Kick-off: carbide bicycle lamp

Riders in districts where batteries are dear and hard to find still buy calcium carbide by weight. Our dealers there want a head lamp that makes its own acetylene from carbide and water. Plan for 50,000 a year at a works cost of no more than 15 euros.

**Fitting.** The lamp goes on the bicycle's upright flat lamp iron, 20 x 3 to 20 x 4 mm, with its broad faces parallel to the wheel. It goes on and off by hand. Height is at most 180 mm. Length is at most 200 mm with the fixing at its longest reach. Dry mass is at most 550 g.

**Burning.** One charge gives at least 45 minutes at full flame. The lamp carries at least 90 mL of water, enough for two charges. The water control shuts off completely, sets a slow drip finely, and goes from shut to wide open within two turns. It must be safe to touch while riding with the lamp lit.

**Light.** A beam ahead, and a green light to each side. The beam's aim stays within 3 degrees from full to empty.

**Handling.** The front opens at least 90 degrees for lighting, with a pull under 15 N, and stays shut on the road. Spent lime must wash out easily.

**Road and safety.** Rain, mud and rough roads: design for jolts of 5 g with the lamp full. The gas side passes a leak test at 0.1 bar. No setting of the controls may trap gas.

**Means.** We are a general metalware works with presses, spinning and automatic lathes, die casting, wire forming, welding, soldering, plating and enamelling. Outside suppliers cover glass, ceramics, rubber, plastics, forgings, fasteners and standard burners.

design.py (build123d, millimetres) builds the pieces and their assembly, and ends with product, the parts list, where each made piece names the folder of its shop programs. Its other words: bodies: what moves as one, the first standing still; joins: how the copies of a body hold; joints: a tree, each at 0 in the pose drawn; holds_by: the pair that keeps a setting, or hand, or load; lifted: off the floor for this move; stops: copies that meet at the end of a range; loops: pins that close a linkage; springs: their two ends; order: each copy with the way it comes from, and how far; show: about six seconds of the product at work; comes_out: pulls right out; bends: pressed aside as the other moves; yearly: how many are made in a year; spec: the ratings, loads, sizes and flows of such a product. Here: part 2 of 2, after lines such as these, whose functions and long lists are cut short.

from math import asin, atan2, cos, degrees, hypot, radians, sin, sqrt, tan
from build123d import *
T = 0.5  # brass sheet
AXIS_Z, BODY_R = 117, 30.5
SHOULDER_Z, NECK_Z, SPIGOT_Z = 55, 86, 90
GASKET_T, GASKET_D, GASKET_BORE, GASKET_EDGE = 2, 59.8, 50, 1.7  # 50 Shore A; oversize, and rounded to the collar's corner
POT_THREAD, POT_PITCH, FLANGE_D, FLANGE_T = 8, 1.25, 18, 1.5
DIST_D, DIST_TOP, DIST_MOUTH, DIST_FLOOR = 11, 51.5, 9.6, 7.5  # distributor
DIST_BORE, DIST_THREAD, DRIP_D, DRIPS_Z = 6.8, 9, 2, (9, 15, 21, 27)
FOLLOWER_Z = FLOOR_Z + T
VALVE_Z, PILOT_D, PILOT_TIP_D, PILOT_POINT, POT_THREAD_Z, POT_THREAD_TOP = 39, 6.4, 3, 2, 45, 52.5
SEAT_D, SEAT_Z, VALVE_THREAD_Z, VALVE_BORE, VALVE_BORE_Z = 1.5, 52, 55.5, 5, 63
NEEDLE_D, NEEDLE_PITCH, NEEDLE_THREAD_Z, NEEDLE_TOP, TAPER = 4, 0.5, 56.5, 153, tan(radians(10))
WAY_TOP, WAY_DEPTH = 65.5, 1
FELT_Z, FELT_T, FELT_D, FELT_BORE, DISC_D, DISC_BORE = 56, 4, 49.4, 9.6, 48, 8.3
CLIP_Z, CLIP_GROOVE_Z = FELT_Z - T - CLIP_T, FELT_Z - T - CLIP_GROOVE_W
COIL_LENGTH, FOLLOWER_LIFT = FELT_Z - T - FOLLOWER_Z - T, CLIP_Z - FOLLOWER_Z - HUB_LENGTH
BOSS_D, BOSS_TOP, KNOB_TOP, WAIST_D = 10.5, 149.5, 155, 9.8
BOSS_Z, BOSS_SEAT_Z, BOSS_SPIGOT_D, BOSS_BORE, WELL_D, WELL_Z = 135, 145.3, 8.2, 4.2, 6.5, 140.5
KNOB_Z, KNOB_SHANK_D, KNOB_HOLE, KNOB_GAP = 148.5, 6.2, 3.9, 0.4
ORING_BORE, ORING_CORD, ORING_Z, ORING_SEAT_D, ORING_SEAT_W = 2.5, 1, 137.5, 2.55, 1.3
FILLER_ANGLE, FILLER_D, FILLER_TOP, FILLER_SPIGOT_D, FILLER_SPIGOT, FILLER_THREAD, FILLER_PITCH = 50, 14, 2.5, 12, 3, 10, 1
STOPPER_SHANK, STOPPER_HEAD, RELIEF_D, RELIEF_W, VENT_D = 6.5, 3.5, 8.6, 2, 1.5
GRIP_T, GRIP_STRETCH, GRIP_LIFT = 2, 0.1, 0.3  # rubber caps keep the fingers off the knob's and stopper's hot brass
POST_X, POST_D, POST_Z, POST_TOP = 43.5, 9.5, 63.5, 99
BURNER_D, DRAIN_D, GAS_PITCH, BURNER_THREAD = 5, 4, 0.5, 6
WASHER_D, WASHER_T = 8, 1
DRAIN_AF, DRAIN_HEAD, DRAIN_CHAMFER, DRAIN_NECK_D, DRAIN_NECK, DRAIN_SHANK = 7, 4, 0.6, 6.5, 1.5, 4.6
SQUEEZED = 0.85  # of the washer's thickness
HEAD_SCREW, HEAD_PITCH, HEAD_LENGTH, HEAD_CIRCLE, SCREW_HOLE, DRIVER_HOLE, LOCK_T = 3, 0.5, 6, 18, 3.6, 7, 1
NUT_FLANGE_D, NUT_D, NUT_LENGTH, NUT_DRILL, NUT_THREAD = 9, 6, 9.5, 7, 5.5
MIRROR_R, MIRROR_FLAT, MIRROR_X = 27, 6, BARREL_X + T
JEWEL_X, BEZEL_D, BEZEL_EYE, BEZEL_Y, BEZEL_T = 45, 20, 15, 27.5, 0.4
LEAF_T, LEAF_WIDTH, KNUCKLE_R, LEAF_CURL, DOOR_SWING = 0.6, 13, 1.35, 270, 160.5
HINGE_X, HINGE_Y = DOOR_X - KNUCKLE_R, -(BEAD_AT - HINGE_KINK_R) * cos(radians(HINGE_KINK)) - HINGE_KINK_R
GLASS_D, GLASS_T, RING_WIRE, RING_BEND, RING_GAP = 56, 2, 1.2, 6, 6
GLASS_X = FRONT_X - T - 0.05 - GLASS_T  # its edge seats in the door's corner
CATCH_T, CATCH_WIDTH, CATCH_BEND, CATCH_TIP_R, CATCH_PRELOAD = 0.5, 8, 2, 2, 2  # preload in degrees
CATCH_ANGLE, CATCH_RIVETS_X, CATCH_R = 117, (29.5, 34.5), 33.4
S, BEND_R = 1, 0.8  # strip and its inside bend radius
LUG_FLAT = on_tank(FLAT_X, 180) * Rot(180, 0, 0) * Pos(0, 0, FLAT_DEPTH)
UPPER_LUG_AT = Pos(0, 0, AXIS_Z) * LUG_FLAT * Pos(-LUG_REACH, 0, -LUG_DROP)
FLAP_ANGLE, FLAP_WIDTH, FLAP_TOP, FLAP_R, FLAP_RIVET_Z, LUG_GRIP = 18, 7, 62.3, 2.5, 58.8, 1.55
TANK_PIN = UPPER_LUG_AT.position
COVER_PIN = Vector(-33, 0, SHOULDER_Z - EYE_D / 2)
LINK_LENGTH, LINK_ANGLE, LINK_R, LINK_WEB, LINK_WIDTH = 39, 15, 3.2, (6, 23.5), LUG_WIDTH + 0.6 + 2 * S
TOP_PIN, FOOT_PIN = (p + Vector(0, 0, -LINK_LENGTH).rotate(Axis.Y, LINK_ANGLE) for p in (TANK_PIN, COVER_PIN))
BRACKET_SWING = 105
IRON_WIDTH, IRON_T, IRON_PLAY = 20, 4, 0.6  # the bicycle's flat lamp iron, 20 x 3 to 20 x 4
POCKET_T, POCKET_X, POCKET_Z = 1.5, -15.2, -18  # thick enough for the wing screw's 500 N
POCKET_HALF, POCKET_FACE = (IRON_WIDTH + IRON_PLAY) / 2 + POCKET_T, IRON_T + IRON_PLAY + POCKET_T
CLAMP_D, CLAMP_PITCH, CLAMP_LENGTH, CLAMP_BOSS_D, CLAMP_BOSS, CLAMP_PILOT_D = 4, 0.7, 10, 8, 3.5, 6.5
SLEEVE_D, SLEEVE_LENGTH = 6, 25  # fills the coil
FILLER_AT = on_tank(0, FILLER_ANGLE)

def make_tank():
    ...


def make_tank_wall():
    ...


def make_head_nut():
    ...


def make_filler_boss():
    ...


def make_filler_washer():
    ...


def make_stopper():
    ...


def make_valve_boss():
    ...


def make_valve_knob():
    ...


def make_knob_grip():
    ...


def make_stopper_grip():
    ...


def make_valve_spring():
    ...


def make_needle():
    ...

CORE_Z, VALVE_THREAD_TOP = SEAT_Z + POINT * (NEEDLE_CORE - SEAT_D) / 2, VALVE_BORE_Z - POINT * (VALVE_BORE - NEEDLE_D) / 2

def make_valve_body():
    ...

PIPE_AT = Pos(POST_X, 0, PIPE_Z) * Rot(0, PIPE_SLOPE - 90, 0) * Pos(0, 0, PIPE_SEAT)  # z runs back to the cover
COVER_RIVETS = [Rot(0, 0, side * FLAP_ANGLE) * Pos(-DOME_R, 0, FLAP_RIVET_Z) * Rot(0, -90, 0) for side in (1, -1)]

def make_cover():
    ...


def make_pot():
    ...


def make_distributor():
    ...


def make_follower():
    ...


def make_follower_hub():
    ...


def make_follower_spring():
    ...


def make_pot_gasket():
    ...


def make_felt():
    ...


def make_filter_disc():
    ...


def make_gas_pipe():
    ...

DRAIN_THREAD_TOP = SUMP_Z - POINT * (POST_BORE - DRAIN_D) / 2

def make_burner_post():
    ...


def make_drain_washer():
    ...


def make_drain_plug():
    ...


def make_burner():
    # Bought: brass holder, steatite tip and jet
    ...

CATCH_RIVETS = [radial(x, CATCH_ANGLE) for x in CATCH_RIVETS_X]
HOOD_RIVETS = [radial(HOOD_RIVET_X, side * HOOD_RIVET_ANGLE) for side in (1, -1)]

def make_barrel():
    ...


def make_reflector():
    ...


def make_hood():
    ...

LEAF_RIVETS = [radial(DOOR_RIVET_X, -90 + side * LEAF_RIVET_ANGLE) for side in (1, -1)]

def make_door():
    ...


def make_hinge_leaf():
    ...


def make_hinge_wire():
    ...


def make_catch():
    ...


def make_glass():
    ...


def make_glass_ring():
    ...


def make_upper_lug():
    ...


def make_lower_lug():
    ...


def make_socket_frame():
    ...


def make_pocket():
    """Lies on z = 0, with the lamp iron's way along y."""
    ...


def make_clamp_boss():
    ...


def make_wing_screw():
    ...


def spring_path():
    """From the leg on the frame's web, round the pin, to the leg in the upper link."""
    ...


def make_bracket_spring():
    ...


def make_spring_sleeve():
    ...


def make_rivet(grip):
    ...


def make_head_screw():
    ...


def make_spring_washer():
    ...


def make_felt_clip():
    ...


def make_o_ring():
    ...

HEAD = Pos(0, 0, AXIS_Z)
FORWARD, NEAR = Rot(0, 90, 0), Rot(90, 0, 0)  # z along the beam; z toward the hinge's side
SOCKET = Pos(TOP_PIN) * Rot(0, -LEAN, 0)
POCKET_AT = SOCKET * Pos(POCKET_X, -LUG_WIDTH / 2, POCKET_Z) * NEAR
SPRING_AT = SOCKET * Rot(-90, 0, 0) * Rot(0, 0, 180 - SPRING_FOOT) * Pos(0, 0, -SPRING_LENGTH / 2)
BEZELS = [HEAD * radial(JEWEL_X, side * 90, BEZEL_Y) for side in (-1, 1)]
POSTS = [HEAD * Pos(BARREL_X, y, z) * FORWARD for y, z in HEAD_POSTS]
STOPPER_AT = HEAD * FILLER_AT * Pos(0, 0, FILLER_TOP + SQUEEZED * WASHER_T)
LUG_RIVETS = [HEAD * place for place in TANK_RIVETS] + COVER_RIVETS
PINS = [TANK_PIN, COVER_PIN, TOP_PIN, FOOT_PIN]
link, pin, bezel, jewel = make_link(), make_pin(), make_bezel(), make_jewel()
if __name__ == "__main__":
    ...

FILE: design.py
    nut, screw, washer, rivet = make_head_nut(), make_head_screw(), make_spring_washer(), make_rivet(1.2)
    assembly = Compound(children=[
        make_cover(),  # Cover-1
        make_valve_body(),  # Valve body-1
        HEAD * make_tank(),  # Tank-1
        HEAD * make_tank_wall(),  # Tank wall-1
        *[place * nut for place in POSTS],  # Head nut
        HEAD * FILLER_AT * make_filler_boss(),  # Filler boss-1

        HEAD * FILLER_AT * Pos(0, 0, FILLER_TOP) * make_filler_washer(),  # Filler washer-1
        STOPPER_AT * make_stopper(),  # Stopper-1
        STOPPER_AT * Pos(0, 0, GRIP_LIFT) * make_stopper_grip(),  # Stopper grip-1
        make_valve_boss(),  # Valve boss-1
        make_needle(),  # Needle-1
        make_valve_knob(),  # Valve knob-1
        Pos(0, 0, BOSS_TOP + KNOB_GAP) * make_knob_grip(),  # Knob grip-1
        Pos(0, 0, WELL_Z) * make_valve_spring(),  # Valve spring-1
        Pos(0, 0, ORING_Z) * make_o_ring(),  # O-ring-1
        PIPE_AT * make_gas_pipe(),  # Gas pipe-1
        Pos(POST_X, 0, 0) * make_burner_post(),  # Burner post-1
        Pos(POST_X, 0, POST_Z - WASHER_T) * make_drain_washer(),  # Drain washer-1
        Pos(POST_X, 0, POST_Z - SQUEEZED * WASHER_T) * make_drain_plug(),  # Drain plug-1
        Pos(POST_X, 0, POST_TOP) * make_burner(),  # Burner-1
        Pos(0, 0, FELT_Z) * make_felt(),  # Felt-1
        Pos(0, 0, FELT_Z - T) * make_filter_disc(),  # Filter disc-1
        Pos(0, 0, CLIP_Z) * make_felt_clip(),  # Felt clip-1
        Pos(0, 0, SHOULDER_Z - T - GASKET_T) * make_pot_gasket(),  # Pot gasket-1
        make_pot(),  # Pot-1
        make_distributor(),  # Distributor-1
        Pos(0, 0, FOLLOWER_Z) * make_follower(),  # Follower-1
        Pos(0, 0, FOLLOWER_Z) * make_follower_hub(),  # Follower hub-1
        Pos(0, 0, FOLLOWER_Z + T) * make_follower_spring(),  # Follower spring-1
        HEAD * make_barrel(),  # Barrel-1
        HEAD * make_reflector(),  # Reflector-1
        HEAD * Pos(MIRROR_X + T, 0, 0) * FORWARD * make_rivet(2 * T),  # Reflector rivet-1
        *[place * Pos(0, 0, T) * washer for place in POSTS],  # Spring washer
        *[place * Pos(0, 0, T + LOCK_T) * screw for place in POSTS],  # Head screw
        HEAD * make_hood(),  # Hood-1
        *[place * bezel for place in BEZELS],  # Bezel
        *[place * Pos(0, 0, BEZEL_T) * jewel for place in BEZELS],  # Jewel
        HEAD * make_door(),  # Door-1
        HEAD * make_hinge_leaf(),  # Hinge leaf-1
        HEAD * make_hinge_wire(),  # Hinge wire-1

        HEAD * Rot(90 - CATCH_ANGLE, 0, 0) * make_catch(),  # Catch-1
        HEAD * Pos(GLASS_X, 0, 0) * FORWARD * make_glass(),  # Glass-1
        HEAD * Pos(GLASS_X - RING_WIRE / 2, 0, 0) * FORWARD * make_glass_ring(),  # Glass ring-1
        *[HEAD * place * Pos(0, 0, T) * rivet for place in HOOD_RIVETS],  # Rivet
        *[HEAD * place * rivet for place in LEAF_RIVETS],  # Rivet
        *[HEAD * place * Pos(0, 0, CATCH_T) * make_rivet(1.05) for place in CATCH_RIVETS],  # Catch rivet
        UPPER_LUG_AT * make_upper_lug(),  # Upper lug-1
        Pos(COVER_PIN) * make_lower_lug(),  # Lower lug-1
        *[place * Pos(0, 0, S) * make_rivet(LUG_GRIP) for place in LUG_RIVETS],  # Lug rivet
        *[Pos(at) * Rot(0, LINK_ANGLE, 0) * link for at in PINS[:2]],  # Link
        *[Pos(at) * NEAR * Pos(0, 0, LINK_WIDTH / 2) * pin for at in PINS],  # Pin
        SOCKET * make_socket_frame(),  # Socket frame-1

        POCKET_AT * make_pocket(),  # Pocket-1
        POCKET_AT * Pos(0, 0, POCKET_FACE) * make_clamp_boss(),  # Clamp boss-1
        POCKET_AT * Pos(0, 0, POCKET_FACE - POCKET_T + CLAMP_LENGTH) * Rot(0, 0, -20) * make_wing_screw(),  # Wing screw-1
        SPRING_AT * make_bracket_spring(),  # Bracket spring-1
        SOCKET * NEAR * Pos(0, 0, -SLEEVE_LENGTH / 2) * make_spring_sleeve(),  # Spring sleeve-1
    ])

BRASS, TURNED, STEEL, HEADED = "brass C272", "brass C360", "steel DC01", "cold-heading steel C10C"
SPRUNG, STRONG = "stainless spring steel 301", "structural steel S355"
PATINA = "#666b55 brass"
ENAMEL = "#45352a paint"


def made(name, material, finish=None, **more):
    return {name: {"folder": name.lower().replace(" ", "_"), "material": material, "finish": finish or material, **more}}


def thread(male, d, pitch, start, end):
    return {"male": male, "d": d, "pitch": pitch, "from": [0, 0, start], "to": [0, 0, end]}


def put(*copies, way=None, travel=None, **more):
    return {"put": list(copies), **({"from": list(way), "travel": travel} if way else {}), **more}


def way_of(place, side=1):
    return list(Plane(place).z_dir * side)


X, Y, Z, BACK, SIDE, DOWN = (1, 0, 0), (0, 1, 0), (0, 0, 1), (-1, 0, 0), (0, -1, 0), (0, 0, -1)
FOUR, CLAMP_HOME = (1, 2, 3, 4), -360 * (IRON_T + IRON_PLAY) / CLAMP_PITCH
SPRING_TIPS = [list((SPRING_AT * Pos(spring_path() @ end)).position) for end in (0, 1)]

product = {
    "name": "Carbide bicycle lamp",
    "yearly": 50000,
    "pieces": {
        **made("Cover", BRASS, PATINA),
        **made("Tank", BRASS, PATINA),
        **made("Tank wall", BRASS, PATINA),
        **made("Head nut", BRASS, PATINA, threads=[thread(False, HEAD_SCREW, HEAD_PITCH, 0, -NUT_THREAD)]),
        **made("Filler boss", TURNED, PATINA, threads=[thread(False, FILLER_THREAD, FILLER_PITCH, FILLER_TOP, -FILLER_SPIGOT)]),
        **made("Stopper", TURNED, PATINA, threads=[thread(True, FILLER_THREAD, FILLER_PITCH, -STOPPER_SHANK, -RELIEF_W)]),
        **made("Valve boss", TURNED, PATINA),
        **made("Valve knob", TURNED, "blackened brass"),
        **made("Valve spring", "stainless steel 304"),
        **made("Needle", TURNED, threads=[thread(True, NEEDLE_D, NEEDLE_PITCH, NEEDLE_THREAD_Z, WAY_TOP - 1)]),
        **made("Valve body", TURNED, threads=[thread(True, POT_THREAD, POT_PITCH, POT_THREAD_Z, POT_THREAD_TOP),
                                              thread(False, NEEDLE_D, NEEDLE_PITCH, VALVE_THREAD_TOP, VALVE_THREAD_Z)]),
        **made("Gas pipe", BRASS, PATINA),
        **made("Burner post", TURNED, PATINA, threads=[thread(False, DRAIN_D, GAS_PITCH, POST_Z, DRAIN_THREAD_TOP),
                                                       thread(False, BURNER_D, GAS_PITCH, POST_TOP, POST_TOP - BURNER_THREAD)]),
        **made("Drain plug", BRASS, PATINA, threads=[thread(True, DRAIN_D, GAS_PITCH, DRAIN_SHANK, GAS_PITCH)]),
        **made("Felt", "felt"),
        **made("Filter disc", BRASS),
        **made("Pot gasket", "rubber NBR", "black rubber"),
        **made("Pot", BRASS, PATINA),
        **made("Distributor", TURNED, threads=[thread(False, POT_THREAD, POT_PITCH, DIST_TOP, DIST_TOP - DIST_THREAD)]),
        **made("Follower", BRASS),
        **made("Follower hub", BRASS),
        **made("Follower spring", "stainless steel 304"),
        **made("Barrel", BRASS, PATINA, set=True),  # its bead is rolled over the hinge wire
        **made("Reflector", BRASS, "nickel"),
        **made("Hood", BRASS, PATINA),
        **made("Bezel", BRASS, PATINA, set=True),
        **made("Door", BRASS, PATINA, set=True),  # its tabs are bent up to the glass ring
        **made("Hinge leaf", BRASS, PATINA, set=True),  # its knuckle is curled round the wire when the door is hung
        **made("Hinge wire", SPRUNG),
        **made("Catch", SPRUNG, flexible=True),
        **made("Glass ring", SPRUNG, flexible=True),
        **made("Upper lug", BRASS, PATINA),
        **made("Lower lug", BRASS, PATINA),
        **made("Link", STEEL, ENAMEL),
        **made("Pin", HEADED, "#3a342e steel", set=True),  # zinc, passivated black
        **made("Socket frame", STRONG, ENAMEL),
        **made("Pocket", STRONG, ENAMEL),
        **made("Clamp boss", HEADED, ENAMEL, threads=[thread(False, CLAMP_D, CLAMP_PITCH, CLAMP_BOSS, -POCKET_T)]),
        **made("Bracket spring", SPRUNG, "#55504a steel", flexible=True),
        "O-ring": {"bought": "ORING 2.5x1", "material": "rubber EPDM", "finish": "black rubber"},
        "Knob grip": {"bought": "moulded rubber cap for a 9.8 mm knob", "material": "rubber EPDM", "finish": "black rubber", "grams": 0.8},
        "Stopper grip": {"bought": "moulded rubber cap for a 14 mm stopper, with eye", "material": "rubber EPDM", "finish": "black rubber", "grams": 1},
        "Drain washer": {"bought": "flat sealing washer 4 x 8 x 1", "material": "rubber FKM", "finish": "#4c4f40 rubber", "grams": 0.1},
        "Filler washer": {"bought": "flat sealing washer 10 x 14 x 1", "material": "rubber EPDM", "finish": "black rubber", "grams": 0.1},
        "Spring sleeve": {"bought": "spacer sleeve 3.2 x 6 x 25", "material": "brass", "finish": "brass", "grams": 4},
        "Burner": {"bought": "acetylene burner 15 L/h with steatite tip, M5 x 0.5", "material": "brass", "finish": "brass", "grams": 3,
                   "threads": [thread(True, BURNER_D, GAS_PITCH, 0, -5)]},
        "Felt clip": {"bought": "DIN6799 7", "material": "stainless steel", "finish": "stainless steel"},
        "Head screw": {"bought": "ISO7045 M3x6", "material": "brass", "finish": "nickel"},
        "Spring washer": {"bought": "spring lock washer DIN 7980, 3.1 x 5.6 x 1", "material": "stainless steel", "finish": "stainless steel", "grams": 0.1},
        "Jewel": {"bought": "faceted green glass jewel 19", "material": "glass", "finish": "#0b2114 gloss", "grams": 3},
        "Glass": {"bought": "heat-resistant glass disc 56 x 2", "material": "glass", "finish": "clear", "grams": 12},
        "Rivet": {"bought": "RIVET 2x1.2", "material": "brass", "finish": PATINA},
        "Catch rivet": {"bought": "RIVET 2x1.05", "material": "brass", "finish": PATINA},
        "Reflector rivet": {"bought": "RIVET 2x1", "material": "brass", "finish": "nickel"},
        "Lug rivet": {"bought": "RIVET 2x1.55", "material": BRASS, "finish": PATINA},
        "Wing screw": {"bought": "wing screw DIN 316 M4 x 10", "material": "steel", "finish": ENAMEL, "grams": 4,
                       "threads": [thread(True, CLAMP_D, CLAMP_PITCH, 0, -CLAMP_LENGTH)]},
    },
    "bodies": {
        "lamp": ["Cover-1"],
        "needle": ["Needle-1", "Valve knob-1", "Knob grip-1", "O-ring-1"],
        "stopper": ["Stopper-1", "Stopper grip-1"],
        "pot": ["Pot-1", "Distributor-1"],
        "follower": ["Follower-1", "Follower hub-1"],
        "door": ["Door-1", "Hinge leaf-1", "Glass-1", "Glass ring-1", "Rivet-3", "Rivet-4"],
        "upper link": ["Link-1", "Pin-1", "Pin-3"],
        "lower link": ["Link-2", "Pin-2", "Pin-4"],
        "socket": ["Socket frame-1", "Pocket-1", "Clamp boss-1", "Spring sleeve-1"],
        "wing screw": ["Wing screw-1"],
    },
    "joins": [
        *[["Gas pipe-1", end, "solder"] for end in ("Cover-1", "Burner post-1")],  # torch brazed first, in a jig, with brass spelter (no silver)
        *[[a + "-1", b + "-1", "solder"] for a, b in (  # soft solder of 240 C; the neck is one heat, in a jig, with the tank still open
            ("Valve body", "Tank"), ("Valve body", "Cover"), ("Tank", "Cover"), ("Valve boss", "Tank"), ("Filler boss", "Tank"),
            ("Upper lug", "Tank"), ("Lower lug", "Cover"), ("Distributor", "Pot"), ("Follower hub", "Follower"))],
        *[[f"Lug rivet-{k}", "Tank-1" if k < 3 else "Cover-1", "solder"] for k in FOUR],  # seals its hole
        ["Tank wall-1", "Tank-1", "solder"],  # last, with solder of 183 C
        *[[f"Head nut-{k}", "Tank wall-1", "solder"] for k in FOUR],
        *[[f"Bezel-{k}", "Barrel-1", "solder"] for k in (1, 2)],  # torch brazed, as the head runs hot
        *[[f"Bezel-{k}", f"Jewel-{k}", "crimp"] for k in (1, 2)],
        ["Glass ring-1", "Hinge leaf-1", "snap"],
        ["Glass ring-1", "Door-1", "snap"],
        ["Pot gasket-1", "Cover-1", "press"],
        ["Valve knob-1", "Needle-1", "press"],
        *[[f"{grip} grip-1", head, "press"] for grip, head in (("Knob", "Valve knob-1"), ("Stopper", "Stopper-1"))],  # and stuck with silicone
        *[[f"Pin-{k}", f"Link-{2 - k % 2}", "stake"] for k in FOUR],  # peened with end play: captive, but free to turn
        ["Pocket-1", "Socket frame-1", "weld"],  # TIG, at the tenons
        ["Clamp boss-1", "Pocket-1", "weld"],  # resistance welded on its shoulder
    ],
    "joints": [
        {"name": "valve", "type": "screw", "on": "lamp", "moves": "needle", "at": [0, 0, SEAT_Z], "axis": Z, "pitch": NEEDLE_PITCH,
         "range": [0, 360 * (VALVE_THREAD_TOP - NEEDLE_THREAD_Z) / NEEDLE_PITCH], "comes_out": True, "holds_by": ["O-ring-1", "Valve boss-1"]},
        {"name": "stopper", "type": "screw", "on": "lamp", "moves": "stopper", "at": list(STOPPER_AT.position), "axis": way_of(STOPPER_AT),
         "pitch": FILLER_PITCH, "range": [0, 360 * (STOPPER_SHANK - SQUEEZED * WASHER_T) / FILLER_PITCH], "comes_out": True,
         "holds_by": ["Stopper-1", "Filler washer-1"]},
        {"name": "pot", "type": "screw", "on": "lamp", "moves": "pot", "at": [0, 0, VALVE_Z], "axis": DOWN, "pitch": POT_PITCH,
         "range": [0, 360 * (DIST_TOP - VALVE_Z) / POT_PITCH], "comes_out": True, "lifted": True, "holds_by": ["Pot-1", "Pot gasket-1"]},
        {"name": "follower", "type": "slide", "on": "pot", "moves": "follower", "at": [0, 0, FOLLOWER_Z], "axis": Z,
         "range": [0, FOLLOWER_LIFT], "holds_by": "load"},  # the charge lifts it; with the pot off it lifts right out
        {"name": "door", "type": "hinge", "on": "lamp", "moves": "door", "at": [HINGE_X, HINGE_Y, AXIS_Z], "axis": DOWN,
         "range": [0, DOOR_SWING], "holds_by": ["Catch-1", "Door-1"]},
        {"name": "bracket", "type": "hinge", "on": "lamp", "moves": "upper link", "at": list(TANK_PIN), "axis": Y, "range": [0, BRACKET_SWING],
         "holds_by": "load"},  # the lamp's weight unfolds it against the spring, to about 40 when full and 17 when dry
        {"name": "lower link", "type": "hinge", "on": "lamp", "moves": "lower link", "at": list(COVER_PIN), "axis": Y},
        {"name": "socket", "type": "hinge", "on": "upper link", "moves": "socket", "at": list(TOP_PIN), "axis": Y},
        # What keeps the wing screw set is its pinch on the bicycle's lamp iron, which is no piece of the lamp
        {"name": "clamp", "type": "screw", "on": "socket", "moves": "wing screw", "at": list(POCKET_AT.position), "axis": SIDE, "pitch": CLAMP_PITCH,
         "range": [CLAMP_HOME, 360 * (POCKET_T + CLAMP_BOSS) / CLAMP_PITCH], "comes_out": True, "holds_by": ["Wing screw-1", "Clamp boss-1"]},
    ],
    "loops": [{"between": ["socket", "lower link"], "at": list(FOOT_PIN), "axis": Y}],
    "stops": [
        {"joint": "valve", "at": 0, "between": ["Needle-1", "Valve body-1"]},
        {"joint": "follower", "at": 0, "between": ["Follower-1", "Pot-1"]},
        {"joint": "follower", "at": FOLLOWER_LIFT, "between": ["Follower hub-1", "Felt clip-1"]},
        {"joint": "door", "at": 0, "between": ["Door-1", "Barrel-1"]},
        {"joint": "door", "at": DOOR_SWING, "between": ["Door-1", "Jewel-1"]},
        {"joint": "bracket", "at": 0, "between": ["Link-2", "Socket frame-1"]},
        {"joint": "bracket", "at": BRACKET_SWING, "between": ["Link-1", "Socket frame-1"]},
        {"joint": "clamp", "at": CLAMP_HOME, "between": ["Wing screw-1", "Socket frame-1"]},
    ],
    "bends": [["Catch-1", "Door-1"]],
    "springs": [
        {"copy": "Valve spring-1", "from": ["lamp", [0, 0, WELL_Z]], "to": ["needle", [0, 0, KNOB_Z]]},
        {"copy": "Follower spring-1", "from": ["follower", [0, 0, FOLLOWER_Z + T]], "to": ["lamp", [0, 0, FELT_Z - T]]},
        {"copy": "Bracket spring-1", "from": ["socket", SPRING_TIPS[0]], "to": ["upper link", SPRING_TIPS[1]]},
    ],
    "order": [
        put("Cover-1"),
        put("Gas pipe-1", way=way_of(PIPE_AT, -1), travel=20),
        put("Burner post-1", way=way_of(PIPE_AT, -1), travel=10),
        put("Lower lug-1", way=BACK, travel=15),
        *[put(f"Lug rivet-{k + 3}", way=way_of(place), travel=8) for k, place in enumerate(COVER_RIVETS)],
        {"group": "tank", "steps": [
            put("Tank-1"), put("Upper lug-1", way=way_of(LUG_FLAT, -1), travel=10),
            put("Lug rivet-1", "Lug rivet-2", way=way_of(LUG_FLAT, -1), travel=10), put("Filler boss-1", way=way_of(FILLER_AT), travel=10)]},
        put("@tank", way=Z, travel=20),
        put("Valve body-1", path=[[0, 0, SPIGOT_Z + T + 0.2 - VALVE_Z], [33, 0, 0], [0, 0, 60]]),
        put("Valve boss-1", way=Z, travel=15),
        {"group": "wall", "steps": [put("Tank wall-1"), put(*[f"Head nut-{k}" for k in FOUR], way=X, travel=15)]},
        put("@wall", path=[[10, 0, 0], [0, 0, 65]]),
        {"group": "head", "steps": [
            put("Barrel-1"), put("Bezel-1", way=SIDE, travel=10), put("Bezel-2", way=Y, travel=10),
            put("Jewel-1", way=Y, travel=15), put("Jewel-2", way=SIDE, travel=15), put("Hinge wire-1", way=SIDE, travel=15),
            put("Hood-1", path=[[-1.5, 0, 0], [0, 0, 15]]),
            *[put(f"Rivet-{k + 1}", way=way_of(place), travel=8) for k, place in enumerate(HOOD_RIVETS)],
            put("Catch-1", way=way_of(CATCH_RIVETS[0]), travel=8), put("Catch rivet-1", "Catch rivet-2", way=way_of(CATCH_RIVETS[0]), travel=8),
            put("Reflector-1", way=X, travel=45), put("Reflector rivet-1", way=X, travel=45)]},
        put("@head", way=Z, travel=70),
        put(*[f"Spring washer-{k}" for k in FOUR], way=X, travel=45),
        put(*[f"Head screw-{k}" for k in FOUR], way=X, travel=45),
        put("Burner-1", path=[[0, 0, 8], [35, 0, 0]]),
        put("Drain washer-1", way=DOWN, travel=8),
        put("Drain plug-1", way=DOWN, travel=10),
        {"group": "door", "steps": [
            put("Door-1"), put("Hinge leaf-1", way=BACK, travel=15),
            *[put(f"Rivet-{k + 3}", way=way_of(place), travel=8) for k, place in enumerate(LEAF_RIVETS)],
            put("Glass-1", way=BACK, travel=20), put("Glass ring-1", way=BACK, travel=20)]},
        put("@door", way=X, travel=15),
        {"group": "needle", "steps": [put("Needle-1"), put("O-ring-1", way=Z, travel=20), put("Valve knob-1", way=Z, travel=8),
                                       put("Knob grip-1", way=Z, travel=8)]},
        put("Valve spring-1", way=Z, travel=12),
        put("@needle", way=Z, travel=105),
        put("Filler washer-1", way=way_of(FILLER_AT), travel=8),
        put("Stopper-1", way=way_of(FILLER_AT), travel=10),
        put("Stopper grip-1", way=way_of(FILLER_AT), travel=8),
        put("Felt-1", way=DOWN, travel=20),
        put("Filter disc-1", way=DOWN, travel=20),
        put("Felt clip-1", path=[[-12, 0, 0], [0, 0, -15]]),
        put("Pot gasket-1", way=DOWN, travel=15),
        {"group": "pot", "steps": [
            put("Pot-1"), put("Distributor-1", way=DOWN, travel=55),
            {"group": "follower", "steps": [put("Follower-1"), put("Follower hub-1", way=Z, travel=5)]},
            put("@follower", way=Z, travel=55), put("Follower spring-1", way=Z, travel=50)]},
        put("@pot", way=DOWN, travel=20),
        {"group": "bracket", "steps": [
            put("Socket frame-1"),
            {"group": "pocket", "steps": [put("Pocket-1"), put("Clamp boss-1", way=SIDE, travel=8)]},
            put("@pocket", way=SIDE, travel=8), put("Wing screw-1", way=SIDE, travel=12),
            {"group": "spring", "steps": [put("Bracket spring-1"), put("Spring sleeve-1", way=SIDE, travel=30)]},
            put("@spring", way=X, travel=20), put("Link-1", way=BACK, travel=40), put("Pin-3", way=SIDE, travel=40),
            put("Link-2", way=X, travel=20), put("Pin-4", way=SIDE, travel=40)]},
        put("@bracket", way=BACK, travel=20),
        put("Pin-1", "Pin-2", way=SIDE, travel=40),
    ],
    "show": [
        {"move": {"bracket": 40}, "seconds": 1.2},
        {"move": {"valve": 90}, "seconds": 1.2},
        {"move": {"door": 100}, "seconds": 1},
        {"light": True, "seconds": 0.6},
        {"move": {"door": 0}, "seconds": 1},
        {"move": {"bracket": 75}, "seconds": 0.5},
        {"move": {"bracket": 40}, "seconds": 0.5},
    ],
    "spec": {
        "size": [None, None, 160], "grams": 465,
        "hot": {"Burner-1": 250, "Burner post-1": 170},  # standing in still air
        "loads": [{"in": "Pot-1", "bar": 0.1}, {"joint": "bracket", "newtons": 27}],  # the leak test; a jolt of 5 g on the full lamp
        "flows": [
            {"of": "water", "bar": 0.01, "in": [-10, 0, AXIS_Z], "out": [0, 0, VALVE_Z - 3], "open": {"valve": 720}, "shut": {"valve": 0}, "bore": 0.5},
            {"of": "acetylene gas", "bar": 0.01, "in": [18, 0, 4.5], "out": [POST_X, 0, POST_TOP + 9.5], "bore": 0.4},
        ],
    },
}
